**Hand-over note: tracked teaching robot with a four-servo arm and gripper**

I visited a distributor who supplies technology classes in secondary schools. They want a kit that students build themselves, then drive and program: a small tracked robot with an arm. They expect 3,000 kits a year.

What they asked for:
- It drives on classroom floors and carpet, indoors only, at 0.4 m/s or more with nothing on board. It turns on the spot, also when loaded, and passes over 15 mm cable covers.
- It carries 2 kg of experiments on its back, with places to screw them down.
- The arm picks 100 g off the floor, at least 150 mm ahead of the tracks, lifts it at full reach and carries it along. It grips anything from a playing card to a 45 mm block, and swings through at least 150 degrees.
- Parked with its forearm level, it fits a shelf space 350 long, 300 wide and 280 high. It weighs at most 1.5 kg without cells.
- One switch stops every motion.
- Students can see the drives and wiring at work, and can connect two more motors.
- Building takes hand tools only, with no soldering or gluing in class, and no sharp edges.

What the schools already stock, and it must take:
- standard 55 g servos: 1 N m at 6 V, case 40.4 x 20, ear holes 49.5 x 10, disc horn with four M3 holes on a 14 circle;
- Uno R3 boards, 68.6 x 53.4;
- the nine-pin gamepad receiver, 40 x 12 x 38;
- 18650 cells, used in 7.4 V pairs.

Works cost should stay near 80 euros, without cells and gamepad.

We are an ordinary kit maker with a packing line and a small workshop. Around us are suppliers for castings, machining, printed parts, sheet metal, circuit boards, mouldings, turned parts, wire goods and rubber.

## Design

**1. What the loads come to**

The robot should weigh about 1.35 kg. Four cells add 0.19 kg, so with 2 kg on deck and 100 g in the claw the floor carries 3.6 kg, or 36 N. Three cases matter: the arm level with its load, turning on the spot fully loaded, and a student pressing the claw onto the floor until a servo stalls.

**2. A chassis that students can see through**

A folded metal tub would be stiff but would hide the wiring. A moulded tub needs a large tool for 3,000 a year. I take flat 5 mm clear acrylic: a 132 x 150 deck and two 166 x 32 side plates, joined by four stainless angles. With 20 N at mid-span between bolts 112 mm apart, the deck sees 20 × 112 / 4 / 508 mm³ = 1.1 MPa through the servo window. With the load on the front edge, 33 mm ahead of the bolts, it is 20 × 33 / 307 mm³ = 2.1 MPa. Pressing the claw on the floor until the shoulder stalls brings 1,100 / 307 = 3.6 MPa to the same section. A 3 mm sheet is 4.6 times softer, and the arm would rock on it.

**3. Tracks that can be repaired in class**

A one-piece belt has fewer parts, but a worn one cannot be shortened. I use 56 acetal links of 8 mm on each side, hinged on 1.3 mm steel pins. The front wheel's bolt sits in a slot with 5 mm of travel. That changes the loop by 10 mm, more than one link, so a worn track can lose a link and be tightened again.

Each road wheel is two cemented ABS discs with soft tyres, and the links' guide horns run between the discs. The wheels turn on the plain shanks of M4 bolts, which saves eight bearings.

**4. Drive for turning while loaded**

Each side has a 12 V, 300 rpm spur gearmotor run at 7.4 V, which gives about 183 rpm. One turn of the 20-tooth sprocket is 160 mm, so free speed is 0.49 m/s. With drag at a tenth of the weight, the empty robot needs 0.019 N m per side of the 0.2 N m at stall, which leaves 0.44 m/s.

The road wheels stand 77 mm apart and the tracks 210 mm. Turning with full load at a friction of 0.6 takes 0.6 × 36 × 38.5 / 210 = 4.0 N per track, plus 1.8 N of drag. At 25.6 mm radius that is 0.15 N m. This is above the motor's steady 0.1 N m and below its stall, so it is for short turns only.

A brass coupling carries the sprocket out to the middle of the track. Its two flats keep the teeth of both sprocket halves in line.

**5. An arm on bare servos**

A slewing ring under the arm would relieve the base servo, but it would add cost. The base servo hangs in a deck window, and its horn carries the shoulder cradle directly.

At shoulder and elbow, a bracket on the horn alone would hold the arm 26 mm to one side of the servo's middle. I add a 3 x 8 x 4 flanged bearing opposite each horn, with the arm as a U around the servo. Two equal U-brackets, bolted web to web, put the axes 103 mm apart.

| Axis | Needs | Servo gives |
|---|---|---|
| Base | 0.5 N m brings 0.015 kg m² to 350 deg/s in 0.18 s | 0.5 N m steady, 1 N m peak |
| Shoulder | 55 g at 52 mm, 80 g at 113, 150 g at 180, 100 g at 248: about 0.6 N m | the same |
| Elbow | 80 g at 10 mm, 150 g at 77, 100 g at 145: 0.26 N m | the same |
| Gripper | 1.6 N to hold 100 g at a friction of 0.3 | 0.5 / (2 × 0.03) = 8.3 N |

The shoulder can lift at full reach but not hold there for long.

Tipping: about the front wheels, the level arm and its load give 0.58 N m forwards. The motors at the rear and the rest of the chassis give about 0.82 N m back, even without cells.

**6. Jaws that stay parallel**

Scissor fingers hinged 77 mm behind the jaws would stand 17 degrees off parallel each side on a 45 mm block. The tangent, 0.31, is about all that a friction of 0.3 can hold, so a smooth block may slip out. Instead, two geared cranks and guide links, all 30 mm long, carry the fingers without turning them. The jaws open to 51 mm. They have 3 mm of stroke left after they touch, against 1.8 mm of play, so they still grip a card. Apart from the driven crank on its horn, every pivot turns on a brass sleeve clamped by its screw, so tightening the screw cannot jam it.

**7. Two packs and one switch**

Four stalled servos draw about 10 A. On a shared pack that would pull down the controller. The rear pair of cells feeds tracks and controller; the front pair feeds the servos through two 6 V, 5 A converters. The converters run only while the switched rail is live, so one switch stops every drive. The shield is to have four motor bridges, two of them free for the students.

The elbow's and claw's leads run down the upper arm in spiral wrap. With the shoulder's lead they arch back over the deck, leaving slack for the base to turn. Elbow and claw leads have extensions. The motor wires and the base servo's lead come up through a 9 mm hole in the deck.

**8. Making: tools only where the count pays for them**

- Links, wheel discs, tyres and sprocket halves: injection moulded. There are 336,000 links a year.
- Track pins: cold headed from wire and zinc plated.
- Deck and side plates: laser cut, no tool.
- Angles, lugs, cradles and U-brackets: progressive dies, at 6,000 to 12,000 a year.
- Fingers and guide links: blanked, pivots reamed.
- Claw plate, cranks, adapter disc and claw bracket, one of each per robot: laser cut, then reamed or bent as needed.
- Coupling: turned and milled brass.
- Shield: a two-layer board, soldered at the supplier.
- Sheet-metal parts are tumbled, which takes off sharp edges; cradles, U-brackets and claw bracket are painted afterwards.
- Bought: servos, gearmotors, bearings, controller, receiver, cell holders with their protection boards fitted, switch and fasteners.

**9. Assembly and service**

We supply the wheels cemented, the links pinned into strips, the bearings pressed in, the standoffs clinched, and motors, switch and barrel plug with their wires soldered on. The student then:

1. fits base servo, board posts and angles to the deck;
2. adds side plates, motors, sprockets and wheels;
3. closes each track with its last pin and sets the front wheel;
4. fits the cell holders and switch;
5. sets the base servo at its right-hand stop, then fits horn, cradle and shoulder servo;
6. lowers the upper arm over the shoulder and screws it to standoff and horn;
7. builds the claw, joins it to the elbow's cradle, adds the elbow servo and fits all that to the upper arm;
8. plugs in the boards and wraps the leads.

Screws in acrylic get lock nuts or spring washers, never thread lock. To change a shoulder or elbow servo, free its lead, undo the horn and bearing screws, part the arm there, then take out the ear screws.

**10. Check against the brief**

- Shelf space: met, 300 x 256 x 248.
- Mass: 1.35 kg without cells by estimate. That leaves 0.15 kg for the load plate, the new gearmotors' extra mass and the parts that the shield still lacks; a first kit with them is to be weighed.
- 2 kg on deck: not shown. The 2.1 MPa with the load on the front edge leaves out the level arm's moment and the notches at the window's 0.8 mm corners. Both must be worked out with the load plate's posts, against acrylic's long-term strength.
- Fixing holes: missed. Boards and cell holders leave little open deck and only seven free holes, five of them along the front edge. A drilled load plate on posts over the cell holders must add room and holes, and lift off for changing cells; its height has to be worked out with the leads and the arm's swing.
- 100 g at full reach: met for lifting, 0.6 of 1 N m. It can be held for good only within 53 degrees of upright, so it is carried with the arm raised. The servo's maker has to confirm the steady 0.5 N m.
- Floor pick-up: met, about 180 mm ahead of the tracks.
- Grip from card to 45 mm: met, 0 to 51 mm.
- Swing: met, 168 degrees, but only 19 of them to the right, because the boards stand close behind the shoulder.
- Speed: 0.44 m/s expected at 7.4 V, to be tested, but missed on cells down to 6 V, with about 0.36. That takes a faster gearmotor with no less torque.
- Loaded turns: to be tested on carpet, where the links under the sprocket bear too and add to the 0.15 N m. At 6 V the motor stalls at 0.175, so the new one should also be stronger.
- Cable covers: 20 mm of clearance under the body; climbing to be tested.
- One switch: missed. It stops every drive, but the servos have no brakes, so the arm sinks when it is off. Brakes would mean other servos than the schools stock: may it sink?
- Visible wiring, hand tools: met.
- Two spare motor outputs: the terminal is drawn, its bridges are not.
- Stocked parts: they fit, provided the cells give 10 A. Bare cells can catch fire after a short or a deep discharge, so each holder has a two-cell protection board on its rear wall, one that passes 10 A and wakes without a charger, as the cells are charged off the robot. The controller wants at least 7 V, and a 7.4 V pack behind a diode gives about that, but cells down to 3 V give only 2 × 3 = 6 V. The shield therefore lifts the controller's supply to 9 V with a step-up converter; running on low cells is to be tested.
- Edges: all sheet metal is tumbled, also under paint; to be checked by hand on first kits, before any student builds one.
- Cost: not costed, so 80 euros isn't shown; quotes must be added up before release. Bare servos as joints, wheels on plain bolts and laser-cut single parts serve it.

Two wear points remain: the base servo's own bearings take the arm's whole tilting moment, and the gearmotor's bushes carry an overhung sprocket. Both loads must be set against what the suppliers permit; if they are too high, the arm needs the slewing ring and the coupling an outer bearing.

The model that follows doesn't yet have the load plate or the faster, stronger gearmotors, nor the shield's motor bridges, fuses and 6 V converters, whose room and cooling are to be worked out, and that holds up the series.

design.py (build123d, millimetres) builds the pieces and their assembly, and ends with product, the parts list, where each made piece names the folder of its shop programs. Its other words: bodies: what moves as one, the first standing still; joins: how the copies of a body hold; joints: a tree, each at 0 in the pose drawn; holds_by: the pair that keeps a setting, or hand, or load; loops: pins that close a linkage; couples: gears, screws, belts and cables; rolls: how it runs on the floor; cables: drawn only; order: each copy with the way it comes from, and how far; show: about six seconds of the product at work; along: threaded on before the wire is fixed; limp: a chain's hinge; in_place: wound, tied or threaded where it sits; carries: the load of its use; yearly: how many are made in a year; spec: the ratings, loads, sizes and flows of such a product; drives: what moves each axis; tools: tool points with their payload. Part 1 of 3:

FILE: design.py
"""Tracked teaching robot with a four-servo arm. x is its left, y its rear; the claw points to -y."""
import math

from build123d import *


# ---------------------------------------------------------------- fasteners
M3_CLEAR, M4_CLEAR = 3.4, 4.5
CAP_HEAD = {3: (5.5, 3, 2.5), 4: (7, 4, 3)}  # across, high, key
NUT = {3: (5.5, 2.4), 4: (7, 3.2)}  # across flats, high
PAN_D, PAN_H = 5.6, 2.4
BUTTON_D, BUTTON_H = 5.7, 1.65
SUNK_D, SUNK_H = 6.72, 1.86
LOCK_NUT_H = 4
M3_WASHER, M4_WASHER, WIDE_WASHER = (3.2, 7, 0.5), (4.3, 9, 0.8), (4.3, 12, 1)  # bore, outside, thickness
M3_SPRING, M4_SPRING, SPRING_SPLIT = (3.1, 6.2, 0.8), (4.1, 7.6, 0.9), 0.3  # DIN 127 B, pressed flat
PIVOT_SPACER, CLINCH_D, CLINCH_L = (4.3, 8, 1.5), 4.2, 3
SLEEVE_BORE, SLEEVE_D, LINK_SLEEVE, CRANK_SLEEVE, IDLE_SLEEVE = 3.1, 3.97, 12.5, 9.5, 8  # the claw's pivot screws clamp these, and its pieces turn on them
RUN = 0.1  # the least end play on a sleeve

# ---------------------------------------------------------------- track
PITCH, LINKS, LINK_BEND = 8, 56, (-40, 20)
TRACK_X, TRACK_W = 105, 45
KNUCKLE_R = 1.6
GROUSER_W, GROUSER_H, GROUSER_SLOPE = 2.4, 3, 86
SHOE_W, SHOE_T = 34.4, KNUCKLE_R
SHOE_RIB_W, SHOE_RIB_H, RIB_ROOT, RIB_IN, RIB_FAN = 0.8, 1.2, 0.9, 1.6, 1
HINGE_GAP = 0.3
FIXED_KNUCKLES = [(-22.5, -15.5), (-9.2, -3.3), (3.3, 9.2), (15.5, 22.5)]  # they grip the pin
FREE_KNUCKLES = [(-15.2, -9.5), (-3, 3), (9.5, 15.2)]  # they turn on the next link's pin
GUIDE_X, GUIDE_H, GUIDE_FOOT, GUIDE_TIP = 11.4, 5.5, (1.8, 4), (1.2, 1.4)
PIN_D, PIN_L, PIN_HEAD_D, PIN_HEAD_H, PIN_EDGE, PIN_POINT = 1.3, 44.5, 2.2, 0.5, 0.2, 0.5
PIN_TIGHT, PIN_FREE, PIN_KNURL = 1.29, 1.5, 6  # the pin is knurled under its head
FREE_BORE_Y = PITCH - (PIN_FREE - PIN_D) / 2  # the track has its pitch when it is pulled tight

# ---------------------------------------------------------------- wheels; z counts from the middle of the track
DRAFT, BLEND = math.tan(math.radians(0.7)), 0.6
WHEEL_R, RIM_R, FLANGE_R, RIM_BORE_R = 25, 21, 22, 19.2
FLANGE_Z, TYRE_Z, FACE_Z = 12.8, 14, 19
DISH_Z, DISH_T = 17.9, 1.8
TYRE_EDGE, TYRE_STRETCH = 1, 0.5
HUB_R, HUB_BORE_R, BARREL_R = 7.5, 3.8, 5.9
STUD_R, STUD_RING, STUD_H = 1, 5.9, 0.8
AXLE_BORE_R, SPIGOT_R, SPIGOT_PLAY, SPIGOT_LEAD = 2.1, 4.1, 0.05, 0.4
JOINT_Z, SPIGOT_L, SEAT_Z, BOSS_Z = 3, 9, 5.7, 23.7  # the wheel runs on the bolt's plain shank
TEETH = 20
PITCH_R = PITCH / 2 / math.sin(math.pi / TEETH)
ROOT_R, TIP_R, TOOTH_FOOT, TOOTH_NOSE_R = 23.8, 27, 4.2, 0.9
RING_Z, RING_T, RING_BORE_R = 17.8, 2.4, 17.9
TOOTH_RELIEF = 1  # the teeth's inner faces are bevelled to the tip, and steer in a link that a turn has pushed aside
RELIEF_END = (TIP_R + 1, RING_Z + TOOTH_RELIEF * (TIP_R + 1 - ROOT_R) / (TIP_R - ROOT_R))
BEAD_R, BEAD_W, BEAD_H, RIVET_RING, RIVET_R = 22.8, 1, 0.5, 20.4, 0.6
SKIRT_Z, SKIRT_T = 13.5, 1.6
SPOKES, SPOKE_T, SPOKE_TOP, SPOKE_FOOT = 10, 1.5, 19.4, 9
CAP_R, CAP_BORE_R, NAVE_R = 11, 5.5, 7.4
FLOOR_Z, FLOOR_T, NECK_R = 8, 2, 5.9
DRIVE_D, DRIVE_FLATS, DRIVE_PLAY, DRIVE_LEAD = 8, 6.5, 0.1, 0.3  # two flats: half a turn is ten teeth, so the halves' teeth are in line either way
DRIVE_L = 2 * FLOOR_Z - 0.2  # the end screw clamps the halves
COUPLING_D, COUPLING_L, COUPLING_EDGE, NOSE_D, NOSE_L = 10, 23.5, 0.4, 7.6, 3.5  # the nose reaches into the side plate
COUPLING_BORE, COUPLING_BORE_L, SET_SCREW_Z, SET_SCREW_TURN = 4, 10.5, 7, 120  # the shaft stops on the bore's floor
END_THREAD_L, END_DRILL, END_DRILL_L, DRILL_POINT = 10, 3.3, 12.5, 0.3  # the point is 0.3 diameters long

# ---------------------------------------------------------------- chassis
AXLE_Z = GROUSER_H + KNUCKLE_R + WHEEL_R
IDLER_Y, MIDDLE_Y, SPROCKET_Y = -70.9, 6, 71
IDLER_SET = (-2, 3)  # the idler's slot takes up 4 of wear, and in all 10, more than one link
SPROCKET_TURN = 85.5  # where the top pin lies on the sprocket
DECK_W, DECK_FRONT, DECK_REAR, DECK_T, DECK_TOP = 132, -68, 82, 5, 64
CORNER_IN = 5
DECK_HOLE, TRIPLE_PITCH = 3.7, 5.8  # the least hole and web for the laser
SPARE_HOLES = [(49, -11), (-47, 7)]
CABLE_HOLE, CABLE_HOLE_D = (15, -12), 9
SIDE_X, SIDE_T, SIDE_FRONT, SIDE_REAR, SIDE_BOTTOM, SIDE_TOP, PLATE_CORNER = 71, DECK_T, -78, 88, 20, 52, 1.5
ANGLE_YS, ANGLE_W, ANGLE_T, ANGLE_R, ANGLE_HOLE = (-35, 42), 14, 1.9, 2, 15
DECK_UNDER = DECK_TOP - DECK_T
AXLE_L = 50

# 33 mm spur gearmotor with a 4 mm D shaft
MOTOR_D, GEARBOX_L, CAN_L, END_CAP_L, MOTOR_OFFSET = 33, 15, 22, 4, 8
MOTOR_SCREWS, MOTOR_THREAD_L, MOTOR_BOSS_D, MOTOR_BOSS_H = 24, 4.5, 8, 2
SHAFT_D, SHAFT_L, SHAFT_FLAT = 3.97, 13, 1.5
MOTOR_TAG = 11

# ---------------------------------------------------------------- standard servo; z = 0 under its ears
CASE_L, CASE_W, CASE_UP, CASE_DOWN, OUTPUT_OFF = 40.4, 20, 10, 26.7, 10.1
EARS_L, EARS_W, EAR_T, EAR_PITCH, EAR_SPREAD, EAR_HOLE = 54.5, 18.6, 2.5, 49.5, 10, 4.4
COLLAR_D, COLLAR_TOP, SPLINE_D, SPLINE_ROOT, SPLINE_TEETH, SPLINE_TOP = 13, 11.6, 5.9, 5.4, 25, 15.4
LID_SCREWS, LID_RECESS, OUTPUT_THREAD_L = (35.4, 15), 1.6, 6
EAR_BUSH = (3.1, 4.3, 2.3)  # bore, outside, length under the flange: four set the claw servo, and so the gears' centres, within 0.1
GROMMET, LEAD_Z = (0.6, 6.5, 4.5), -21.5
WINDOW, WINDOW_CORNER = (41.8, 20.6), 0.8
HORN_D, HORN_T, HORN_TOP, HORN_HUB_D, HORN_HUB_Z, HORN_RING = 20, 3, 17.1, 9, 12.1, 7  # 25T disc horn, four M3 on a 14 circle
EAR_HOLES = [(-OUTPUT_OFF + i * EAR_PITCH / 2, j * EAR_SPREAD / 2) for i in (-1, 1) for j in (-1, 1)]

# ---------------------------------------------------------------- arm
SHEET_T, SHEET_R = 1.9, 1.9  # the stock sheet next to 2 mm
PATTERN_HOLE = 3.2
U_SPAN, U_W, U_LEG, U_HOLES = 55, 25, 51.5, (18, 34.5)
BEARING_BORE, BEARING_D, BEARING_W, BEARING_FLANGE_D, BEARING_FLANGE_T, BEARING_RING_D = 3, 8, 4, 9.5, 0.9, 4.6  # F693ZZ
BEARING_SEAT = BEARING_D - 0.01  # reamed N7; it is flange and screw that keep the bearing in
SERVO_LIFT = 1.8  # room for screw heads under the servo
CRADLE_AXIS = SHEET_T + SERVO_LIFT + CASE_W / 2
CRADLE_L, CRADLE_H, WALL_L, TAB_IN, CRADLE_CORNER = 58.4, 25, 41, 20.6, 3
WING_Y, WING_CORNER, TONGUE_Y, HORN_SCREW_HOLE = -18, 5, 10, 6.5  # the wing's corner passes the controller's headers
U_MIDDLE = HORN_TOP + SHEET_T - U_SPAN / 2  # along the servo's axis
BEARING_Y = U_MIDDLE - U_SPAN / 2 - BEARING_FLANGE_T  # the flange's outer face
WALL_Y = BEARING_Y + BEARING_W + CLINCH_L - SHEET_T  # the back wall's outer face; the inner ring bears on a standoff that is clinched into it
DIAGONAL = HORN_RING * math.sqrt(0.5)
BRACKET_SCREWS = [(-OUTPUT_OFF - DIAGONAL, -k * DIAGONAL) for k in (1, 3)]
BASE_X, BASE_Y = OUTPUT_OFF, -40
SHOULDER_Y, SHOULDER_Z = BASE_Y - 2 * OUTPUT_OFF, DECK_TOP + HORN_TOP + CRADLE_AXIS
ELBOW_Z = SHOULDER_Z + 2 * U_LEG
ARM_X = BASE_X + U_MIDDLE
BASE_TURN, ELBOW_TILT = -3, -4

# ---------------------------------------------------------------- claw; y counts forward from the elbow, z down from the middle of its plate
CLAW_T, CLAW_RISE = 3.04, 4.5
BRACKET_HEEL, BRACKET_Y = 20, 41
BRACKET_AXIS = SHEET_T + CRADLE_AXIS + CLAW_RISE
BRACKET_HOLE_IN = BRACKET_Y + SHEET_T - 2 * OUTPUT_OFF - DIAGONAL
DISC_D = 21
LUG_T, LUG_W, LUG_FOOT, LUG_H, LUG_SCREW_X, LUG_SCREW_IN = 0.91, 19, 9.5, 9, 6, 5.7
LUG_Y = BRACKET_Y + 2 * SHEET_T
MODULE, GEAR_TEETH, BACKLASH, GEAR_Y = 1.5, 19, 0.25, 68
GEAR_X = MODULE * GEAR_TEETH / 2
GEAR_BACK_R, CRANK_WEB, HORN_ACCESS = 13, 8.5, 5.9
LINK_L, EYE_R, LINK_W = 30, 4.1, 5.6
PIVOT_HOLE = 4  # reamed H7
PIVOT_X, PIVOT_Y = 5.5, 87.5
# Open, the jaws are 51 apart and 74 over their backs; further out the left finger meets plate and servo.
# They touch at 2 degrees. The 3 mm of stroke beyond that take up the 1.8 of play in pivots and teeth, so that they grip a card.
CLAW_ANGLE, CLAW_SHUT, CLAW_OPEN = 47, -1, 62
JAW_X, JAW_FROM, JAW_TO, JAW_TEETH, JAW_DEPTH, TIP_SCREW_Y = -6.5, 23, 32.5, 5, 0.7, 27.5
FINGER_BACK, FINGER_WAIST = 4.8, -3
HORN_WINDOW, SPACER_D, SPACER_L = 21, 6, 10
CLAW_PLATE = [(-10, 46, 1.5), (10, 46, 1.5), (22, 55, 8), (53.6, 58.6, 4), (53.6, 77.4, 4), (27, 77.4, 6), (18, 82.5, 8), (10, 84, 2),
              (10, 92, 4), (-10, 92, 4), (-10, 82, 4), (-21, 68, 5)]  # x, y, corner radius
CLAW_X = 2 * ARM_X - BASE_X + 2 * DIAGONAL
CLAW_SERVO_Z = -(CLAW_T / 2 + SPACER_L + EAR_T)
CRANK_Z = CLAW_SERVO_Z + HORN_TOP
LINK_Z = CLAW_T + RUN
CRANK_PIN = (GEAR_X - PIVOT_X, GEAR_Y - PIVOT_Y)  # from the finger's link pin
SWING = (LINK_L * math.sin(math.radians(CLAW_ANGLE)), LINK_L * math.cos(math.radians(CLAW_ANGLE)))
SPACERS = [(GEAR_X - x, GEAR_Y - y) for x, y in EAR_HOLES]

# ---------------------------------------------------------------- electrics; Uno R3 outline, holes and headers
BOARD_L, BOARD_W, BOARD_T, BOARD_CORNER, BOARD_X, BOARD_Y = 68.6, 53.4, 1.6, 1, -68, -19
BOARD_STEP, BOARD_TAB = 2.6, (5.1, 37.9)  # the outline steps back on both sides of its tab; the shoulder's horn screws pass there
UNO_HOLES = [(13.97, 2.54), (66.04, 7.62), (66.04, 35.56), (15.24, 50.8)]
GRID, HEADER_H, HEADER_PIN, HEADER_GRIP = 2.54, 8.5, 0.64, 5
CONTACT_BITE = 0.04  # by which a socket is narrower than what it grips
HEADERS = {"power": (27.94, 2.54, 8), "analog": (50.8, 2.54, 6), "low": (45.72, 50.8, 8), "high": (18.8, 50.8, 10)}  # first pin, pins
POST_H, POST_AF, STACK_H = 10, 5.5, 11.8
UNO_Z = DECK_TOP + POST_H
SHIELD_Z = UNO_Z + BOARD_T + STACK_H
SHIELD_TOP = SHIELD_Z + BOARD_T
TERMINAL_PITCH, TERMINAL_D, TERMINAL_H, TERMINAL_MOUTH, MOTOR_POLES = 3.5, 7, 8.5, 2.8, 5  # two motors, and ground between them
MOTOR_TERMINALS, SUPPLY_TERMINAL = [(63, 14), (5.3, 23)], (5.3, 48.5)
JUMPERS, JUMPER_H = [(16.7, 7.3), (10.9, 48.5)], 6
CONVERTER_AT, CONVERTER, CONVERTER_COIL = (28, 18), (14, 11, 1.2), (6, 6, 4)  # lifts the controller's supply to 9 V
JACK_AT, JACK_L, JACK_W, JACK_H, JACK_AXIS, JACK_BORE = (-0.5, 9), 14.2, 9, 11, 6.5, 5.6  # for a 5.5 x 2.1 plug
JACK_PINS, JACK_LUG, JACK_HOLE = [(13.7, 0), (7.7, 0), (10.7, -4.7)], (0.4, 1.2), 1.6  # pattern and holes of the PJ-102AH
PLUG_L, PLUG_D, BARREL_L, BARREL_D = 32, 9.5, 9.5, 5.5
SOCKET_AT, SOCKET_L, SOCKET_W, SOCKET_H, SOCKET_PITCH = (32.5, 37.5), 39, 11, 17, 4
RECEIVER_L, RECEIVER_W, RECEIVER_H, RECEIVER_NOSE = 40, 12, 38, (35, 7, 9)
RECEIVER_BULGE, RECEIVER_SEAM, RECEIVER_SCREW = 2, 2.5, (-15.5, 30)
SERVO_PINS_AT, SERVO_PLUG_H = (61.5, 30), 14
LEAD_HOLE, POWER_HOLE, LEAD_TAIL = 1, 1.2, 0.6  # board holes, and how far clipped leads stand out under it
HOLDER_L, HOLDER_W, HOLDER_H, HOLDER_WALL, HOLDER_FLOOR, HOLDER_SIDE_H = 76, 40.5, 18, 1.2, 1.9, 15.5  # for two 18650 cells
CELL_D, CELL_PITCH, HOLDER_NOTCH = 18.4, 19.6, (30, 4)
SADDLE_W, SADDLE_H, SADDLE_PITCH = 1.2, 0.4, 40  # ribs that keep the cells off the screw heads
CELL_AXIS = HOLDER_FLOOR + SADDLE_H + CELL_D / 2
HOLDERS = [(46.5, 15.5), (9, 61.5)]
GUARD, GUARD_X, GUARD_Z = (40, 3.5, 8), -17, 7  # the protection board on each holder's rear wall, below the finger notch
SWITCH_BODY, SWITCH_RIM, SWITCH_TAB_L, SWITCH_TILT = (19, 12.7, 12.5), (21, 15, 2), 6, 10
TIE_W, TIE_T, TIE_HEAD = 2.5, 0.9, (4.5, 4.5, 3.6)
TIE_X, TIE_Y = SWITCH_BODY[0] / 2 + 1, DECK_REAR - CORNER_IN
SWITCH_X = TIE_X + CORNER_IN - DECK_W / 2
WIRE, WRAP_BORE, WRAP_T, WRAP_PITCH, WRAP_GAP = 1.2, 4.6, 0.6, 10, 1.6
BUNDLE_X, BUNDLE_Y, BUNDLE_FROM, BUNDLE_TO = -20, -44, 126, 184
LOW_TIE_TILT = 27
ARCH = [(-8, -29, 113), (2, -13, 112), (8, 3, 117), (15, 28, 131), (22, 44, 141), (26, 58, 142)]
COUPLER_AT, COUPLER_SIZE = (19, 80, 128), (10, 4.5, 24)
BULGE_AT, BULGE, BULGE_ENDS = 0.48, (6.4, 4.9), (13, 27)  # the second coupler lies in the arch: how far along, the wrap's half axes there, and where it tapers

UP = (Align.CENTER, Align.CENTER, Align.MIN)
DOWN = (Align.CENTER, Align.CENTER, Align.MAX)


def polar(r, degrees):
    return r * math.cos(math.radians(degrees)), r * math.sin(math.radians(degrees))


def rounded_polygon(corners):
    """A face through (x, y) or (x, y, corner radius)."""
    with BuildSketch(mode=Mode.PRIVATE) as sketch:
        Polygon(*[c[:2] for c in corners], align=None)
        for x, y, r in (c for c in corners if len(c) == 3):
            fillet(sketch.vertices().sort_by_distance((x, y, 0))[0], r)
    face = sketch.sketch.face()
    return face if face.normal_at().Z > 0 else -face


def angle_section(foot, upright, t, r):
    """A bent angle with its outer corner at the origin, the foot along -x and the upright along +y."""
    return rounded_polygon([(-foot, 0), (0, 0, r + t), (0, upright), (-t, upright), (-t, t, r), (-foot, t)])


def spline_points(grow=0):
    return [polar((SPLINE_D if k % 2 else SPLINE_ROOT) / 2 + grow, 180 * k / SPLINE_TEETH) for k in range(2 * SPLINE_TEETH)]


def header_pins(name):
    x, y, count = HEADERS[name]
    return [(x + k * GRID, y) for k in range(count)]


def row(count, pitch):
    return [(k - (count - 1) / 2) * pitch for k in range(count)]


# ================================================================ chassis
def make_deck():
    x, front, rear = DECK_W / 2 - CORNER_IN, DECK_FRONT + CORNER_IN, DECK_REAR - CORNER_IN
    middle = (DECK_FRONT + DECK_REAR) / 2
    with BuildPart() as deck:
        with BuildSketch():
            with Locations((0, middle)):
                RectangleRounded(DECK_W, DECK_REAR - DECK_FRONT, PLATE_CORNER)
            with Locations((BASE_X - OUTPUT_OFF, BASE_Y)):
                RectangleRounded(*WINDOW, WINDOW_CORNER, mode=Mode.SUBTRACT)
            with Locations(*[(side * (SIDE_X - ANGLE_HOLE), y) for side in (1, -1) for y in ANGLE_YS]):
                Circle(M4_CLEAR / 2, mode=Mode.SUBTRACT)
            with Locations(CABLE_HOLE):
                Circle(CABLE_HOLE_D / 2, mode=Mode.SUBTRACT)
            with Locations(*[(side * x, y) for side in (1, -1) for y in (front, rear)],
                           *[(k, y) for k in row(3, TRIPLE_PITCH) for y in (front, rear)],
                           *[(side * x, middle + k) for k in row(3, TRIPLE_PITCH) for side in (1, -1)],
                           *[(BASE_X + u, BASE_Y + v) for u, v in EAR_HOLES],
                           *[(BOARD_X + u, BOARD_Y + v) for u, v in UNO_HOLES],
                           *[(u, v + k) for u, v in HOLDERS for k in row(2, CELL_PITCH)],
                           (SWITCH_X + TIE_X, TIE_Y), *SPARE_HOLES):
                Circle(DECK_HOLE / 2, mode=Mode.SUBTRACT)
        extrude(amount=DECK_T)
    return deck.part


def make_side_plate():
    """Drawn flat: x is the robot's y, y its z."""
    with BuildPart() as plate:
        with BuildSketch():
            with Locations(((SIDE_FRONT + SIDE_REAR) / 2, (SIDE_BOTTOM + SIDE_TOP) / 2)):
                RectangleRounded(SIDE_REAR - SIDE_FRONT, SIDE_TOP - SIDE_BOTTOM, PLATE_CORNER)
            with Locations((IDLER_Y + sum(IDLER_SET) / 2, AXLE_Z)):
                SlotCenterToCenter(IDLER_SET[1] - IDLER_SET[0], M4_CLEAR, mode=Mode.SUBTRACT)
            with Locations((MIDDLE_Y, AXLE_Z), *[(y, DECK_UNDER - ANGLE_HOLE) for y in ANGLE_YS]):
                Circle(M4_CLEAR / 2, mode=Mode.SUBTRACT)
            with Locations((SPROCKET_Y, AXLE_Z)):
                Circle(MOTOR_BOSS_D / 2 + 0.2, mode=Mode.SUBTRACT)
            with Locations(*[(SPROCKET_Y + k, AXLE_Z + MOTOR_OFFSET) for k in row(2, MOTOR_SCREWS)]):
                Circle(DECK_HOLE / 2, mode=Mode.SUBTRACT)
        extrude(amount=SIDE_T)
    return plate.part


def make_angle_bracket():
    leg = ANGLE_HOLE + ANGLE_W / 2
    with BuildPart() as bracket:
        with BuildSketch(Plane.XZ):
            add(angle_section(leg, leg, ANGLE_T, ANGLE_R))
        extrude(amount=ANGLE_W / 2, both=True)
        ends = bracket.edges().filter_by(Axis.Z).group_by(Axis.X)[0] + bracket.edges().filter_by(Axis.X).group_by(Axis.Z)[-1]
        fillet(ends, ANGLE_W / 2 - 0.1)
        with Locations((-ANGLE_HOLE, 0, 0), Location((0, 0, ANGLE_HOLE), (0, 90, 0))):
            Hole(M4_CLEAR / 2)
    return bracket.part


# ================================================================ track and wheels
def make_track_link():
    """The pin lies on the x axis, the next link's pin at y = PITCH; z points out of the loop."""
    edge = KNUCKLE_R + HINGE_GAP
    with BuildPart() as link:
        with Locations((0, PITCH / 2)):
            Box(SHOE_W, PITCH - 2 * edge, SHOE_T, align=DOWN)
        for y, way, knuckles in ((0, 1, FIXED_KNUCKLES), (PITCH, -1, FREE_KNUCKLES)):
            for start, end in knuckles:
                with BuildSketch(Plane.YZ.offset(start)):  # knuckle and grouser
                    with Locations((y, 0)):
                        Circle(KNUCKLE_R)
                        Trapezoid(GROUSER_W, GROUSER_H, GROUSER_SLOPE, align=(Align.CENTER, Align.MIN))
                extrude(amount=end - start)
                start, end = max(start, -SHOE_W / 2), min(end, SHOE_W / 2)
                with Locations(((start + end) / 2, y + way * edge / 2)):  # neck to the shoe
                    Box(end - start, edge, SHOE_T, align=DOWN)
        with BuildSketch():  # tread ribs fan out from four of the knuckles
            for y, way, knuckles in ((0, 1, FIXED_KNUCKLES[1:3]), (PITCH, -1, FREE_KNUCKLES[::2])):
                for start, end in knuckles:
                    for x, lean in ((start + RIB_IN, -RIB_FAN), (end - RIB_IN, RIB_FAN)):
                        a, b = y + way * RIB_ROOT, y + way * (PITCH - edge)
                        corners = [(x - SHOE_RIB_W / 2, a), (x + SHOE_RIB_W / 2, a), (x + lean + SHOE_RIB_W / 2, b), (x + lean - SHOE_RIB_W / 2, b)]
                        Polygon(*corners[::way], align=None)
            with Locations(*[(x, (PITCH - edge + RIB_ROOT) / 2) for x in row(2, SHOE_W - SHOE_RIB_W)]):
                Rectangle(SHOE_RIB_W, PITCH - edge - RIB_ROOT)
        extrude(amount=SHOE_RIB_H)
        for x in row(2, 2 * GUIDE_X):  # guide horns, which run between the wheel discs
            with BuildSketch(Plane.XY.offset(-KNUCKLE_R)):
                with Locations((x, PITCH / 2)):
                    Rectangle(*GUIDE_FOOT)
            with BuildSketch(Plane.XY.offset(-KNUCKLE_R - GUIDE_H)):
                with Locations((x, PITCH / 2)):
                    Rectangle(*GUIDE_TIP)
            loft()
        for y, bore in ((0, PIN_TIGHT), (FREE_BORE_Y, PIN_FREE)):
            with Locations(Location((0, y, 0), (0, 90, 0))):
                Cylinder(bore / 2, TRACK_W, mode=Mode.SUBTRACT)
    return link.part


def pin_profile():
    r, head = PIN_D / 2, PIN_HEAD_D / 2
    return [(0, -PIN_L), (r - PIN_EDGE, -PIN_L), (r, PIN_POINT - PIN_L), (r, 0), (head, 0), (head, PIN_HEAD_H - PIN_EDGE), (head - PIN_EDGE, PIN_HEAD_H), (0, PIN_HEAD_H)]


def make_track_pin():
    with BuildPart() as pin:
        with BuildSketch(Plane.XZ):
            Polygon(*pin_profile(), align=None)
        revolve(axis=Axis.Z)
    return pin.part


def disc_outline():
    """From under the dish, round the rim and over the face to the hub."""
    under = DISH_Z - DISH_T
    return [(BARREL_R, under + 0.3, BLEND), (RIM_BORE_R, under, BLEND), (RIM_BORE_R + 0.1, FLANGE_Z), (FLANGE_R, FLANGE_Z), (FLANGE_R - 0.05, TYRE_Z), (RIM_R, TYRE_Z),
            (RIM_R - DRAFT * (FACE_Z - TYRE_Z), FACE_Z), (RIM_R - 1, FACE_Z), (RIM_R - 1.6, DISH_Z, BLEND), (HUB_R + 0.2, DISH_Z + 0.3, BLEND), (HUB_R, FACE_Z)]


def make_outer_wheel_disc():
    tip = JOINT_Z - SPIGOT_L
    with BuildPart() as disc:
        with BuildSketch(Plane.XZ):
            add(rounded_polygon([*disc_outline(), (HUB_BORE_R + DRAFT * (FACE_Z - SEAT_Z), FACE_Z), (HUB_BORE_R, SEAT_Z), (AXLE_BORE_R, SEAT_Z),
                                 (AXLE_BORE_R + DRAFT * (SEAT_Z - tip), tip), (SPIGOT_R - DRAFT * SPIGOT_L - SPIGOT_LEAD, tip),
                                 (SPIGOT_R - DRAFT * (SPIGOT_L - SPIGOT_LEAD), tip + SPIGOT_LEAD), (SPIGOT_R, JOINT_Z),
                                 (BARREL_R - DRAFT * (DISH_Z - DISH_T - JOINT_Z), JOINT_Z)]))
        revolve(axis=Axis.Z)
        with Locations((0, 0, FACE_Z)):
            with PolarLocations(STUD_RING, 6):
                Cone(STUD_R, STUD_R - 0.25, STUD_H, align=UP)
    return disc.part


def make_inner_wheel_disc():
    under, mouth = DISH_Z - DISH_T, SPIGOT_R + SPIGOT_PLAY
    with BuildPart() as disc:
        with BuildSketch(Plane.XZ):
            add(rounded_polygon([*disc_outline(), (SPIGOT_R + 0.1, FACE_Z, BLEND), (SPIGOT_R, BOSS_Z), (AXLE_BORE_R, BOSS_Z), (AXLE_BORE_R + DRAFT * (BOSS_Z - DISH_Z), DISH_Z),
                                 (mouth - DRAFT * (DISH_Z + JOINT_Z), DISH_Z - DISH_T / 2, BLEND), (mouth, -JOINT_Z), (BARREL_R - DRAFT * (under + JOINT_Z), -JOINT_Z)]))
        revolve(axis=Axis.Z)
    return disc.part


def make_tyre():
    width, bore = FACE_Z - TYRE_Z, RIM_R - TYRE_STRETCH
    with BuildPart() as tyre:
        with BuildSketch(Plane.XZ):
            add(rounded_polygon([(bore, 0), (WHEEL_R, 0, TYRE_EDGE), (WHEEL_R, width, TYRE_EDGE), (bore - DRAFT * width, width)]))
        revolve(axis=Axis.Z)
    return tyre.part


def drive_section(grow=0):
    with BuildSketch(mode=Mode.PRIVATE) as section:
        Circle((DRIVE_D + grow) / 2)
        Rectangle(2 * DRIVE_D, DRIVE_FLATS + grow, mode=Mode.INTERSECT)
    return section.sketch


def make_sprocket_half():
    """Two lie back to back on the coupling's two flats, which keep their teeth in line."""
    top, under = RING_Z + RING_T, FLOOR_Z - FLOOR_T
    lean = DRAFT * (RING_Z - SKIRT_Z)
    with BuildPart() as half:
        for k in range(SPOKES):
            with BuildSketch(Plane.YZ.rotated((0, 0, 360 * k / SPOKES)).offset(NAVE_R - 1)):
                foot = SPOKE_T / 2 - DRAFT * (RING_Z - SPOKE_FOOT)
                Polygon((-foot, SPOKE_FOOT), (foot, SPOKE_FOOT), (SPOKE_T / 2, RING_Z), (SPOKE_T / 2 - 0.1, SPOKE_TOP), (0.1 - SPOKE_T / 2, SPOKE_TOP),
                        (-SPOKE_T / 2, RING_Z), align=None)
            extrude(amount=RING_BORE_R + 1.7 - NAVE_R)
        with BuildSketch(Plane.XZ):  # the spokes slope up to the skirt
            Polygon((NAVE_R, SPOKE_FOOT - 1), (TIP_R, SPOKE_FOOT - 1), (TIP_R, SKIRT_Z + 0.5), (RING_BORE_R - 0.5, SKIRT_Z + 0.5), (NAVE_R, SPOKE_FOOT + 0.2), align=None)
        revolve(axis=Axis.Z, mode=Mode.SUBTRACT)
        with BuildSketch(Plane.XZ):  # nave and toothed ring
            Polygon((0, 0), (NECK_R - DRAFT * under, 0), (NECK_R, under), (NAVE_R - DRAFT * (RING_Z - under), under), (NAVE_R, RING_Z), (CAP_R, RING_Z),
                    (CAP_R - 0.1, top), (CAP_BORE_R, top), (CAP_BORE_R - DRAFT * (top - FLOOR_Z), FLOOR_Z), (0, FLOOR_Z), align=None)
            Polygon((RING_BORE_R + lean, SKIRT_Z), (RING_BORE_R + SKIRT_T - lean, SKIRT_Z), (RING_BORE_R + SKIRT_T, RING_Z), (ROOT_R, RING_Z), (ROOT_R, top),
                    (BEAD_R, top), (BEAD_R - 0.1, top + BEAD_H), (BEAD_R - BEAD_W + 0.1, top + BEAD_H), (BEAD_R - BEAD_W, top),
                    (RING_BORE_R + 0.1, top), (RING_BORE_R, RING_Z), align=None)
        revolve(axis=Axis.Z)
        with BuildSketch(Plane.XY.offset(RING_Z)):
            tooth = rounded_polygon([(ROOT_R - 0.5, -TOOTH_FOOT / 2), (TIP_R, -TOOTH_NOSE_R + 0.1, 0.8), (TIP_R, TOOTH_NOSE_R - 0.1, 0.8), (ROOT_R - 0.5, TOOTH_FOOT / 2)])
            with PolarLocations(0, TEETH):
                add(tooth)
        extrude(amount=RING_T)
        with BuildSketch(Plane.XZ):  # side relief of the teeth
            Polygon((ROOT_R, RING_Z), (RELIEF_END[0], RING_Z), RELIEF_END, align=None)
        revolve(axis=Axis.Z, mode=Mode.SUBTRACT)
        with Locations((0, 0, top)):
            with PolarLocations(RIVET_RING, TEETH):
                Cone(RIVET_R, RIVET_R - 0.15, BEAD_H, align=UP)
        with BuildSketch():
            add(drive_section(DRIVE_PLAY))
        extrude(amount=FLOOR_Z, taper=-0.5, mode=Mode.SUBTRACT)
        with BuildSketch(Plane.XY.offset(FLOOR_Z - DRIVE_LEAD)):  # lead-in
            add(drive_section(2 * DRIVE_PLAY))
        extrude(amount=DRIVE_LEAD, taper=-45, mode=Mode.SUBTRACT)
    return half.part


def make_coupling():
    """z = 0 is the motor's end. One set screw comes from +y, onto the shaft's flat, and one a third of a turn on."""
    top, edge, bore = COUPLING_L + DRIVE_L, COUPLING_EDGE, COUPLING_BORE / 2
    with BuildPart() as coupling:
        with BuildSketch(Plane.XZ):
            Polygon((0, COUPLING_BORE_L), (bore, COUPLING_BORE_L), (bore, edge), (bore + edge, 0), (NOSE_D / 2 - edge, 0), (NOSE_D / 2, edge), (NOSE_D / 2, NOSE_L),
                    (COUPLING_D / 2 - edge, NOSE_L), (COUPLING_D / 2, NOSE_L + edge), (COUPLING_D / 2, COUPLING_L), (DRIVE_D / 2, COUPLING_L), (DRIVE_D / 2, top - edge),
                    (DRIVE_D / 2 - edge, top), (0, top), align=None)
        revolve(axis=Axis.Z)
        with Locations(*[(0, y, COUPLING_L) for y in row(2, DRIVE_FLATS + 2)]):
            Box(COUPLING_D, 2, DRIVE_L, align=UP, mode=Mode.SUBTRACT)
        with BuildSketch(Plane.XZ):  # the M4 thread of the end screw
            Polygon((0, top), (0, top - END_DRILL_L - DRILL_POINT * END_DRILL), (END_DRILL / 2, top - END_DRILL_L), (END_DRILL / 2, top - END_THREAD_L),
                    (2, top - END_THREAD_L), (2, top), align=None)
        revolve(axis=Axis.Z, mode=Mode.SUBTRACT)
        with Locations(*[Rot(0, 0, turn) * Location((0, 0, SET_SCREW_Z), (-90, 0, 0)) for turn in (0, SET_SCREW_TURN)]):
            Cylinder(1.5, COUPLING_D, align=UP, mode=Mode.SUBTRACT)
    return coupling.part


# ================================================================ arm
def make_servo_cradle():
    """x runs along the servo's case, y along its output; its ears lie on the tabs at y = 0."""
    tab = CRADLE_L / 2 - TAB_IN
    with BuildPart() as cradle:
        with BuildSketch():
            half = [(WALL_L / 2, WALL_Y + SHEET_T + SHEET_R), (WALL_L / 2, WING_Y, 1), (CRADLE_L / 2, WING_Y, WING_CORNER), (CRADLE_L / 2, -SHEET_T - SHEET_R),
                    (TAB_IN, -SHEET_T - SHEET_R), (TAB_IN, -3 * SHEET_T, 0.9), (TAB_IN - SHEET_T, -3 * SHEET_T, 0.9), (TAB_IN - SHEET_T, TONGUE_Y, CRADLE_CORNER)]
            add(rounded_polygon(half + [(-x, *rest) for x, *rest in half[::-1]]))
            with Locations((-OUTPUT_OFF, 0)):
                Circle(HORN_SCREW_HOLE / 2, mode=Mode.SUBTRACT)
                with PolarLocations(HORN_RING, 4, 45):
                    Circle(PATTERN_HOLE / 2, mode=Mode.SUBTRACT)
            with Locations(BRACKET_SCREWS[1]):
                Circle(PATTERN_HOLE / 2, mode=Mode.SUBTRACT)
        extrude(amount=SHEET_T)
        bent = angle_section(SHEET_T + SHEET_R + 1, CRADLE_H, SHEET_T, SHEET_R)
        with BuildSketch(Plane((0, WALL_Y, 0), x_dir=(0, -1, 0), z_dir=(-1, 0, 0))):
            add(bent)
        extrude(amount=WALL_L / 2, both=True)
        with BuildSketch(*[Plane.YZ.offset(x) for x in row(2, 2 * TAB_IN + tab)]):
            add(bent)
        extrude(amount=tab / 2, both=True)
        fillet(cradle.edges().filter_by(Axis.Y).group_by(Axis.Z)[-1], CRADLE_CORNER)
        with BuildSketch(Plane.XZ):
            with Locations((0, CRADLE_AXIS)):
                with GridLocations(EAR_PITCH, EAR_SPREAD, 2, 2):
                    Circle(M3_CLEAR / 2)
        extrude(amount=SHEET_T, mode=Mode.SUBTRACT)
        with BuildSketch(Plane.XZ.offset(-WALL_Y)):
            with Locations(*[(x, CRADLE_AXIS) for x in row(2, 2 * OUTPUT_OFF)]):
                Circle(PATTERN_HOLE / 2)
                with PolarLocations(HORN_RING, 4):
                    Circle(PATTERN_HOLE / 2)
            with Locations((OUTPUT_OFF, CRADLE_AXIS)):  # for the pivot's standoff
                Circle(CLINCH_D / 2)
        extrude(amount=-SHEET_T, mode=Mode.SUBTRACT)
    return cradle.part


def make_u_bracket():
    """The web lies on z = 0; both legs take a horn or a flanged bearing."""
    x, top = U_SPAN / 2, U_LEG + U_W / 2
    with BuildPart() as bracket:
        with BuildSketch(Plane.XZ):
            add(rounded_polygon([(-x, top), (-x, 0, SHEET_R + SHEET_T), (x, 0, SHEET_R + SHEET_T), (x, top), (x - SHEET_T, top),
                                 (x - SHEET_T, SHEET_T, SHEET_R), (SHEET_T - x, SHEET_T, SHEET_R), (SHEET_T - x, top)]))
        extrude(amount=U_W / 2, both=True)
        fillet(bracket.edges().filter_by(Axis.X).group_by(Axis.Z)[-1], U_W / 2 - 0.1)
        with BuildSketch(Plane.YZ):
            with Locations((0, U_LEG)):
                Circle(BEARING_SEAT / 2)
                with PolarLocations(HORN_RING, 4):
                    Circle(PATTERN_HOLE / 2)
            with Locations(*[(0, U_LEG - down) for down in U_HOLES]):
                Circle(PATTERN_HOLE / 2)
        extrude(amount=U_SPAN, both=True, mode=Mode.SUBTRACT)
        with BuildSketch():
            Circle(HORN_SCREW_HOLE / 2)
            with PolarLocations(HORN_RING, 4):
                Circle(PATTERN_HOLE / 2)
        extrude(amount=SHEET_T, mode=Mode.SUBTRACT)
    return bracket.part


def make_claw_bracket():
    with BuildPart() as bracket:
        with BuildSketch(Plane.XZ):
            add(angle_section(BRACKET_Y + SHEET_T - BRACKET_HEEL, BRACKET_AXIS + U_W / 2, SHEET_T, SHEET_R))
        extrude(amount=U_W / 2, both=True)
        fillet(bracket.edges().filter_by(Axis.X).group_by(Axis.Z)[-1], U_W / 2 - 0.1)
        fillet(bracket.edges().filter_by(Axis.Z).group_by(Axis.X)[0], CRADLE_CORNER)
        with Locations(*[(-BRACKET_HOLE_IN, y, 0) for y in row(2, 2 * DIAGONAL)]):
            Hole(M3_CLEAR / 2)
        with BuildSketch(Plane.YZ):
            with Locations((0, BRACKET_AXIS)):
                Circle(HORN_SCREW_HOLE / 2)
                with PolarLocations(HORN_RING, 4):
                    Circle(PATTERN_HOLE / 2)
        extrude(amount=-SHEET_T, mode=Mode.SUBTRACT)
    return bracket.part


def make_adapter_disc():
    with BuildPart() as disc:
        with BuildSketch():
            Circle(DISC_D / 2)
            Circle(PATTERN_HOLE / 2, mode=Mode.SUBTRACT)
            with PolarLocations(HORN_RING, 4):
                Circle(PATTERN_HOLE / 2, mode=Mode.SUBTRACT)
        extrude(amount=SHEET_T)
    return disc.part


# ================================================================ claw
def make_claw_lug():
    with BuildPart() as lug:
        with BuildSketch(Plane.XZ):
            add(angle_section(LUG_FOOT, LUG_H, LUG_T, LUG_T))
        extrude(amount=LUG_W / 2, both=True)
        fillet(lug.edges().filter_by(Axis.X).group_by(Axis.Z)[-1], LUG_H - 3)
        fillet(lug.edges().filter_by(Axis.Z).group_by(Axis.X)[0], 2)
        with Locations(*[(-LUG_SCREW_IN, y, 0) for y in row(2, 2 * LUG_SCREW_X)], Location((0, 0, HORN_RING - CLAW_T / 2), (0, 90, 0))):
            Hole(M3_CLEAR / 2)
    return lug.part


def make_claw_plate():
    with BuildPart() as plate:
        with BuildSketch():
            add(rounded_polygon(CLAW_PLATE))
            with Locations((GEAR_X, GEAR_Y)):
                Circle(HORN_WINDOW / 2, mode=Mode.SUBTRACT)
            with Locations((-GEAR_X, GEAR_Y), *[(x, PIVOT_Y) for x in row(2, 2 * PIVOT_X)]):
                Circle(PIVOT_HOLE / 2, mode=Mode.SUBTRACT)
            with Locations(*SPACERS, *[(x, LUG_Y + LUG_SCREW_IN) for x in row(2, 2 * LUG_SCREW_X)]):
                Circle(PATTERN_HOLE / 2, mode=Mode.SUBTRACT)
        extrude(amount=CLAW_T)
        with Locations(*[(x, y, CLAW_T) for x, y in SPACERS[2:]]):  # sunk, as the teeth run over these two; the cones centre their spacers
            CounterSinkHole(PATTERN_HOLE / 2, SUNK_D / 2, counter_sink_angle=90)
    return plate.part


def gear_tooth():
    """An involute tooth on +x, each flank one arc through its foot, a point just outside the pitch circle and its tip."""
    pressure = math.radians(20)
    base, root, tip = GEAR_X * math.cos(pressure), GEAR_X - 1.25 * MODULE, GEAR_X + MODULE

    def flank(r, side):
        roll = math.acos(min(base / r, 1))
        half = (math.pi * MODULE / 2 - BACKLASH / 2) / (2 * GEAR_X) + math.tan(pressure) - pressure - math.tan(roll) + roll
        return polar(r, side * math.degrees(half))

    with BuildSketch(mode=Mode.PRIVATE) as tooth:
        with BuildLine():
            for side in (-1, 1):
                ThreePointArc(flank(base, side), flank(GEAR_X + MODULE / 4, side), flank(tip, side))
            Line(flank(tip, -1), flank(tip, 1))
            Polyline(flank(base, 1), flank(root - 0.5, 1), flank(root - 0.5, -1), flank(base, -1))
        make_face()
    return tooth.sketch


def crank_outline(phase):
    """The arm points along +y; seven teeth on the inner side."""
    step = 360 / GEAR_TEETH
    first = 180 + CLAW_ANGLE + (phase - 4) * step
    with BuildSketch(mode=Mode.PRIVATE) as outline:
        Circle(GEAR_X - 1.25 * MODULE)
        with BuildLine():
            back = CenterArc((0, 0), GEAR_BACK_R, first + 7 * step, 450 - first - 7 * step)
            Polyline(back @ 1, (0, 0), back @ 0)
        make_face()
        Polygon((-EYE_R, 0), (CRANK_WEB + 2, 0), (EYE_R, LINK_L), (-EYE_R, LINK_L), align=None)
        with Locations((0, LINK_L)):
            Circle(EYE_R)
            Circle(PIVOT_HOLE / 2, mode=Mode.SUBTRACT)
        tooth = gear_tooth()
        with Locations(*[Rot(0, 0, first + k * step) for k in range(7)]):
            add(tooth)
    return outline.sketch


def make_drive_crank():
    with BuildPart() as crank:
        with BuildSketch():
            add(crank_outline(0))
            Circle(HORN_ACCESS / 2, mode=Mode.SUBTRACT)
            with PolarLocations(HORN_RING, 4):
                Circle(PATTERN_HOLE / 2, mode=Mode.SUBTRACT)
        extrude(amount=CLAW_T)
    return crank.part


def make_idle_crank():
    with BuildPart() as crank:
        with BuildSketch():
            add(crank_outline(0.5))
            Circle(PIVOT_HOLE / 2, mode=Mode.SUBTRACT)
        extrude(amount=CLAW_T)
    return crank.part


def make_guide_link():
    with BuildPart() as link:
        with BuildSketch() as outline:
            Rectangle(LINK_W, LINK_L, align=(Align.CENTER, Align.MIN))
            with Locations((0, 0), (0, LINK_L)):
                Circle(EYE_R)
            fillet([v for v in outline.vertices() if abs(abs(v.X) - LINK_W / 2) < 0.01], EYE_R)
            with Locations((0, 0), (0, LINK_L)):
                Circle(PIVOT_HOLE / 2, mode=Mode.SUBTRACT)
        extrude(amount=CLAW_T)
    return link.part


def make_finger():
    """One layer. The link's pin is the origin, +x is outward and +y forward."""
    x, y = CRANK_PIN
    u, v = polar(EYE_R, math.degrees(math.atan2(x, -y)))
    step = (JAW_TO - JAW_FROM) / (2 * JAW_TEETH)
    jaw = [(JAW_X + JAW_DEPTH * (k % 2), JAW_FROM + k * step) for k in range(2 * JAW_TEETH + 1)]
    with BuildPart() as finger:
        with BuildSketch():
            add(rounded_polygon([(x + u, y + v), (FINGER_BACK, 1, 25), (FINGER_BACK, JAW_TO, EYE_R), *jaw[::-1], (FINGER_WAIST, JAW_FROM - 3.5, 2),
                                 (-FINGER_BACK, -1, 6), (x - u, y - v)]))
            with Locations(CRANK_PIN):
                Circle(EYE_R)
            with Locations(CRANK_PIN, (0, 0)):
                Circle(PIVOT_HOLE / 2, mode=Mode.SUBTRACT)
            with Locations((0, TIP_SCREW_Y)):
                Circle(PATTERN_HOLE / 2, mode=Mode.SUBTRACT)
        extrude(amount=CLAW_T)
    return finger.part


# ================================================================ shield
def board_outline():
    x, (low, high) = BOARD_L - BOARD_STEP, BOARD_TAB
    corners = [(0, 0), (x, 0), (x, low - BOARD_STEP), (BOARD_L, low), (BOARD_L, high), (x, high + BOARD_STEP), (x, BOARD_W), (0, BOARD_W)]
    return rounded_polygon([(*corner, BOARD_CORNER) for corner in corners])


def shield_holes():
    """The lead holes of each socket and terminal: diameter, places."""
    def in_line(bore, at, poles, pitch):
        return bore, [(at[0], at[1] + y) for y in row(poles, pitch)]

    return {"headers": (LEAD_HOLE, [pin for name in HEADERS for pin in header_pins(name)]),
            "servos": (LEAD_HOLE, [(SERVO_PINS_AT[0] + x, SERVO_PINS_AT[1] + y) for y in row(4, GRID) for x in row(3, GRID)]),
            "receiver": (LEAD_HOLE, [(SOCKET_AT[0] - x, SOCKET_AT[1]) for x in row(9, SOCKET_PITCH)]),
            "jack": (JACK_HOLE, [(JACK_AT[0] + x, JACK_AT[1] + y) for x, y in JACK_PINS]),
            "supply": in_line(POWER_HOLE, SUPPLY_TERMINAL, 2, TERMINAL_PITCH),
            **{f"motors {n}": in_line(POWER_HOLE, at, MOTOR_POLES, TERMINAL_PITCH) for n, at in enumerate(MOTOR_TERMINALS, 1)},
            **{f"jumper {n}": in_line(LEAD_HOLE, at, 2, GRID) for n, at in enumerate(JUMPERS, 1)}}


def make_shield():
    with BuildPart() as board:
        with BuildSketch():
            add(board_outline())
            for bore, places in shield_holes().values():
                with Locations(*places):
                    Circle(bore / 2, mode=Mode.SUBTRACT)
        extrude(amount=BOARD_T)
    return board.part

# ================================================================ bought: drives
def make_servo_case():
    with BuildPart() as case:
        with Locations((-OUTPUT_OFF, 0, -CASE_DOWN)):
            Box(CASE_L, CASE_W, CASE_UP + CASE_DOWN, align=UP)
        fillet(case.edges().filter_by(Axis.Z), 1.2)
        chamfer(case.edges().group_by(Axis.Z)[0], 1)
        with BuildSketch(Plane.XZ):  # the gear cover falls away over the motor
            Polygon((-OUTPUT_OFF - CASE_L / 2 - 1, CASE_UP - 3), (-OUTPUT_OFF - CASE_L / 2 + 4, CASE_UP + 0.5), (-OUTPUT_OFF - CASE_L / 2 - 1, CASE_UP + 0.5), align=None)
        extrude(amount=CASE_W, both=True, mode=Mode.SUBTRACT)
        with BuildSketch(Plane.XY.offset(-2), Plane.XY.offset(6.5 - CASE_DOWN)):  # seams of gear cover and lid
            with Locations((-OUTPUT_OFF, 0)):
                Rectangle(CASE_L + 1, CASE_W + 1)
                RectangleRounded(CASE_L - 0.5, CASE_W - 0.5, 1, mode=Mode.SUBTRACT)
        extrude(amount=0.3, mode=Mode.SUBTRACT)
        with BuildSketch():
            with Locations((-OUTPUT_OFF, 0)):
                RectangleRounded(EARS_L, EARS_W, 1.5)
            with Locations(*EAR_HOLES):
                Circle(EAR_HOLE / 2, mode=Mode.SUBTRACT)
        extrude(amount=EAR_T)
        with BuildSketch(Plane.XZ):  # ribs on the ears
            with Locations((-OUTPUT_OFF, EAR_T)):
                Trapezoid(EARS_L - 1, 2.5, 21, align=(Align.CENTER, Align.MIN))
        extrude(amount=0.7, both=True)
        with Locations((0, 0, CASE_UP)):
            Cylinder(COLLAR_D / 2, COLLAR_TOP - CASE_UP, align=UP)
            with Locations((-COLLAR_D / 2 - 1.5, 0)):
                Cylinder(5, 1, align=UP)
        with Locations((0, 0, COLLAR_TOP)):
            Hole(SPLINE_D / 2 + 0.05, 4)
        with Locations((OUTPUT_OFF, 0, LEAD_Z)):
            Box(2 * GROMMET[0], *GROMMET[1:])
        with Locations((-OUTPUT_OFF, 0, -CASE_DOWN)):
            with GridLocations(*LID_SCREWS, 2, 2):
                Cylinder(2.1, LID_RECESS, align=UP, mode=Mode.SUBTRACT)
    return case.part


def make_servo_lid_screws():
    with BuildPart() as screws:
        with Locations((-OUTPUT_OFF, 0, LID_RECESS - CASE_DOWN)):
            with GridLocations(*LID_SCREWS, 2, 2):
                Cone(1.4, 1.8, LID_RECESS - 0.1, align=DOWN)
        with Locations((-OUTPUT_OFF, 0, -CASE_DOWN)):
            with GridLocations(*LID_SCREWS, 2, 2):
                Box(2, 0.5, 1.4, mode=Mode.SUBTRACT)
                Box(0.5, 2, 1.4, mode=Mode.SUBTRACT)
    return screws.part


def make_servo_output():
    with BuildPart() as output:
        with Locations((0, 0, COLLAR_TOP - 4)):
            Cylinder(SPLINE_D / 2, 4.3, align=UP)
        with BuildSketch(Plane.XY.offset(COLLAR_TOP + 0.3)):
            Polygon(*spline_points(), align=None)
        extrude(amount=SPLINE_TOP - COLLAR_TOP - 0.3)
        with Locations((0, 0, SPLINE_TOP)):
            Hole(1.5, OUTPUT_THREAD_L)
    return output.part


def make_horn():
    """In the servo's coordinates."""
    with BuildPart() as horn:
        with Locations((0, 0, HORN_TOP)):
            Cylinder(HORN_D / 2, HORN_T, align=DOWN)
            chamfer(horn.edges().filter_by(GeomType.CIRCLE), 0.3)
            Cylinder(HORN_HUB_D / 2, HORN_TOP - HORN_HUB_Z, align=DOWN)
            Hole(PATTERN_HOLE / 2)
            with PolarLocations(HORN_RING, 4):
                Hole(1.5)
        with BuildSketch(Plane.XY.offset(HORN_HUB_Z)):
            Polygon(*spline_points(0.02), align=None)
        extrude(amount=SPLINE_TOP - HORN_HUB_Z, mode=Mode.SUBTRACT)
    return horn.part


def make_gearmotor():
    """The face lies on z = 0 with the shaft on the z axis; the body lies toward +y."""
    with BuildPart() as motor:
        with Locations((0, MOTOR_OFFSET, 0)):
            Cylinder(MOTOR_D / 2, GEARBOX_L, align=DOWN)
            chamfer(motor.edges().filter_by(GeomType.CIRCLE), 0.6)
            Cylinder(MOTOR_D / 2 - 0.3, GEARBOX_L + CAN_L, align=DOWN)
            with GridLocations(MOTOR_SCREWS, 0, 2, 1):
                Cylinder(1.5, MOTOR_THREAD_L, align=DOWN, mode=Mode.SUBTRACT)
        Cylinder(MOTOR_BOSS_D / 2, MOTOR_BOSS_H, align=UP)
        with Locations((0, 0, MOTOR_BOSS_H)):
            Hole(SHAFT_D / 2 + 0.03, MOTOR_BOSS_H + 8)
    return motor.part


def make_gearmotor_end_cap():
    with BuildPart() as cap:
        with Locations((0, MOTOR_OFFSET, -GEARBOX_L - CAN_L)):
            Cylinder(MOTOR_D / 2 - 0.3, END_CAP_L, align=DOWN)
            fillet(cap.edges().group_by(Axis.Z)[0], 1)
            Cylinder(5, END_CAP_L + 2, align=DOWN)
            with GridLocations(2 * MOTOR_TAG, 0, 2, 1):
                Box(0.6, 3, END_CAP_L + 3, align=DOWN)
        with Locations((0, MOTOR_OFFSET, -GEARBOX_L - CAN_L - END_CAP_L)):
            with PolarLocations(MOTOR_D / 2, 4, 45):
                Box(3, 4, 4, mode=Mode.SUBTRACT)
    return cap.part


def make_gearmotor_shaft():
    with BuildPart() as shaft:
        with Locations((0, 0, SHAFT_L)):
            Cylinder(SHAFT_D / 2, SHAFT_L + 7.9, align=DOWN)
        chamfer(shaft.edges().group_by(Axis.Z)[-1], 0.3)
        with Locations((0, SHAFT_FLAT + 1, SHAFT_L)):
            Box(SHAFT_D, 2, SHAFT_L - MOTOR_BOSS_H - 2, align=DOWN, mode=Mode.SUBTRACT)
    return shaft.part


def make_bearing_outer_ring():
    """The flange lies on z = 0."""
    with BuildPart() as ring:
        Cylinder(BEARING_D / 2, BEARING_W, align=UP)
        chamfer(ring.edges().group_by(Axis.Z)[-1], 0.15)
        Cylinder(BEARING_FLANGE_D / 2, BEARING_FLANGE_T, align=UP)
        Hole(BEARING_RING_D / 2 + 0.03)
        with Locations((0, 0, 0), (0, 0, BEARING_W)):  # the shields lie back
            Cylinder(BEARING_D / 2 - 0.7, 0.6, mode=Mode.SUBTRACT)
    return ring.part


def make_ring(bore, outside, height):
    with BuildPart() as ring:
        Cylinder(outside / 2, height, align=UP)
        Hole(bore / 2)
    return ring.part


def make_ear_bush():
    """Its flange, as large as a washer, lies under z = 0."""
    bore, outside, length = EAR_BUSH
    with BuildPart() as bush:
        Cylinder(M3_WASHER[1] / 2, M3_WASHER[2], align=DOWN)
        Cylinder(outside / 2, length, align=UP)
        Hole(bore / 2)
    return bush.part


# ================================================================ bought: electrics
def make_controller():
    with BuildPart() as board:
        with BuildSketch():
            add(board_outline())
            with Locations(*UNO_HOLES):
                Circle(PATTERN_HOLE / 2, mode=Mode.SUBTRACT)
        extrude(amount=BOARD_T)
    return board.part


def make_controller_sockets():
    """Headers, power socket and processor, standing on the board."""
    with BuildPart() as parts:
        for name, (x, y, count) in HEADERS.items():
            with Locations((x + (count - 1) * GRID / 2, y, BOARD_T)):
                Box(count * GRID, GRID, HEADER_H, align=UP)
        with Locations(*[(x, y, BOARD_T + HEADER_H) for name in HEADERS for x, y in header_pins(name)]):
            Box(HEADER_PIN - CONTACT_BITE, HEADER_PIN, HEADER_GRIP, align=DOWN, mode=Mode.SUBTRACT)  # the shield's pins stop on the floor
        with Locations((4.4, 8, BOARD_T)):
            Box(JACK_L - 1, JACK_W, JACK_H - 0.3, align=UP)
        with Locations(Location((0, 8, BOARD_T + JACK_AXIS), (0, 90, 0))):
            Cylinder(3.2, 18, mode=Mode.SUBTRACT)
        with Locations((45, 17, BOARD_T)):
            Box(35, 9, 7, align=UP)
    return parts.part


def make_controller_usb():
    with BuildPart() as usb:  # USB type B
        with Locations((1.8, 38.1, BOARD_T)):
            Box(16, 12, 10.8, align=UP)
        with BuildSketch(Plane.YZ.offset(-6.2)):
            with Locations((38.1, BOARD_T + 5.8)):
                Rectangle(8.5, 7.8)
                Rectangle(5.6, 3.2, mode=Mode.SUBTRACT)
        extrude(amount=9, mode=Mode.SUBTRACT)
    return usb.part


def make_stacking_header(count):
    """It stands on the shield; its long pins go down into the controller's socket."""
    with BuildPart() as header:
        Box(count * GRID, GRID, HEADER_H, align=UP)
        with GridLocations(GRID, 0, count, 1):
            Box(HEADER_PIN, HEADER_PIN, BOARD_T + STACK_H - HEADER_H + HEADER_GRIP, align=DOWN)
        with Locations((0, 0, HEADER_H)):
            with GridLocations(GRID, 0, count, 1):
                Box(1, 1, 5, align=DOWN, mode=Mode.SUBTRACT)
    return header.part


def make_terminal(poles):
    """The wires come from +x."""
    with BuildPart() as terminal:
        with BuildSketch(Plane.XZ):
            half = TERMINAL_D / 2
            Polygon((-half, 0), (half, 0), (half, TERMINAL_H - 3.5), (half - 1.3, TERMINAL_H), (1.1 - half, TERMINAL_H), (-half, TERMINAL_H - 3), align=None)
        extrude(amount=poles * TERMINAL_PITCH / 2, both=True)
        for y in row(poles, TERMINAL_PITCH):
            with Locations((0, y, 0)):
                Cylinder(0.45, BOARD_T + LEAD_TAIL, align=DOWN)
            with Locations((0, y, TERMINAL_H)):
                Hole(1.35, 1.2)
                Box(0.5, 2.4, 3.6, mode=Mode.SUBTRACT)
            with Locations((TERMINAL_D / 2, y, TERMINAL_MOUTH)):
                Box(TERMINAL_D, 2.4, 2.8, mode=Mode.SUBTRACT)
    return terminal.part


def make_jumper():
    with BuildPart() as jumper:
        Box(GRID - 0.1, 2 * GRID - 0.1, JUMPER_H, align=UP)
        with GridLocations(0, GRID, 1, 2):
            Box(HEADER_PIN - CONTACT_BITE, HEADER_PIN, JUMPER_H, align=UP, mode=Mode.SUBTRACT)
        with Locations((0, 0, JUMPER_H)):
            Box(1.2, GRID + 1.2, 1.6, mode=Mode.SUBTRACT)
    return jumper.part


def make_supply_converter():
    """A coil on a small board, soldered flat onto the shield."""
    with BuildPart() as converter:
        Box(*CONVERTER, align=UP)
        Box(*CONVERTER_COIL, align=UP)
    return converter.part


def make_barrel_socket():
    """Its mouth lies at x = 0."""
    with BuildPart() as socket:
        with BuildSketch(Plane.YZ):
            Rectangle(JACK_W, JACK_AXIS, align=(Align.CENTER, Align.MIN))
            with Locations((0, JACK_AXIS)):
                Circle(JACK_W / 2 - 0.3)
        extrude(amount=JACK_L)
        Box(3.5, JACK_W, JACK_H, align=(Align.MIN, Align.CENTER, Align.MIN))
        with Locations(*JACK_PINS[:2], Location(JACK_PINS[2], 90)):
            Box(*JACK_LUG, BOARD_T + LEAD_TAIL, align=DOWN)
            Box(JACK_LUG[0] + 0.2, 3, 3, align=UP)
        with Locations(Location((0, 0, JACK_AXIS), (0, 90, 0))):
            Cylinder(JACK_BORE / 2, BARREL_L + 0.5, align=UP, mode=Mode.SUBTRACT)
            with Locations((0, 0, 2)):
                Cylinder(1.05, BARREL_L - 1, align=UP)
    return socket.part
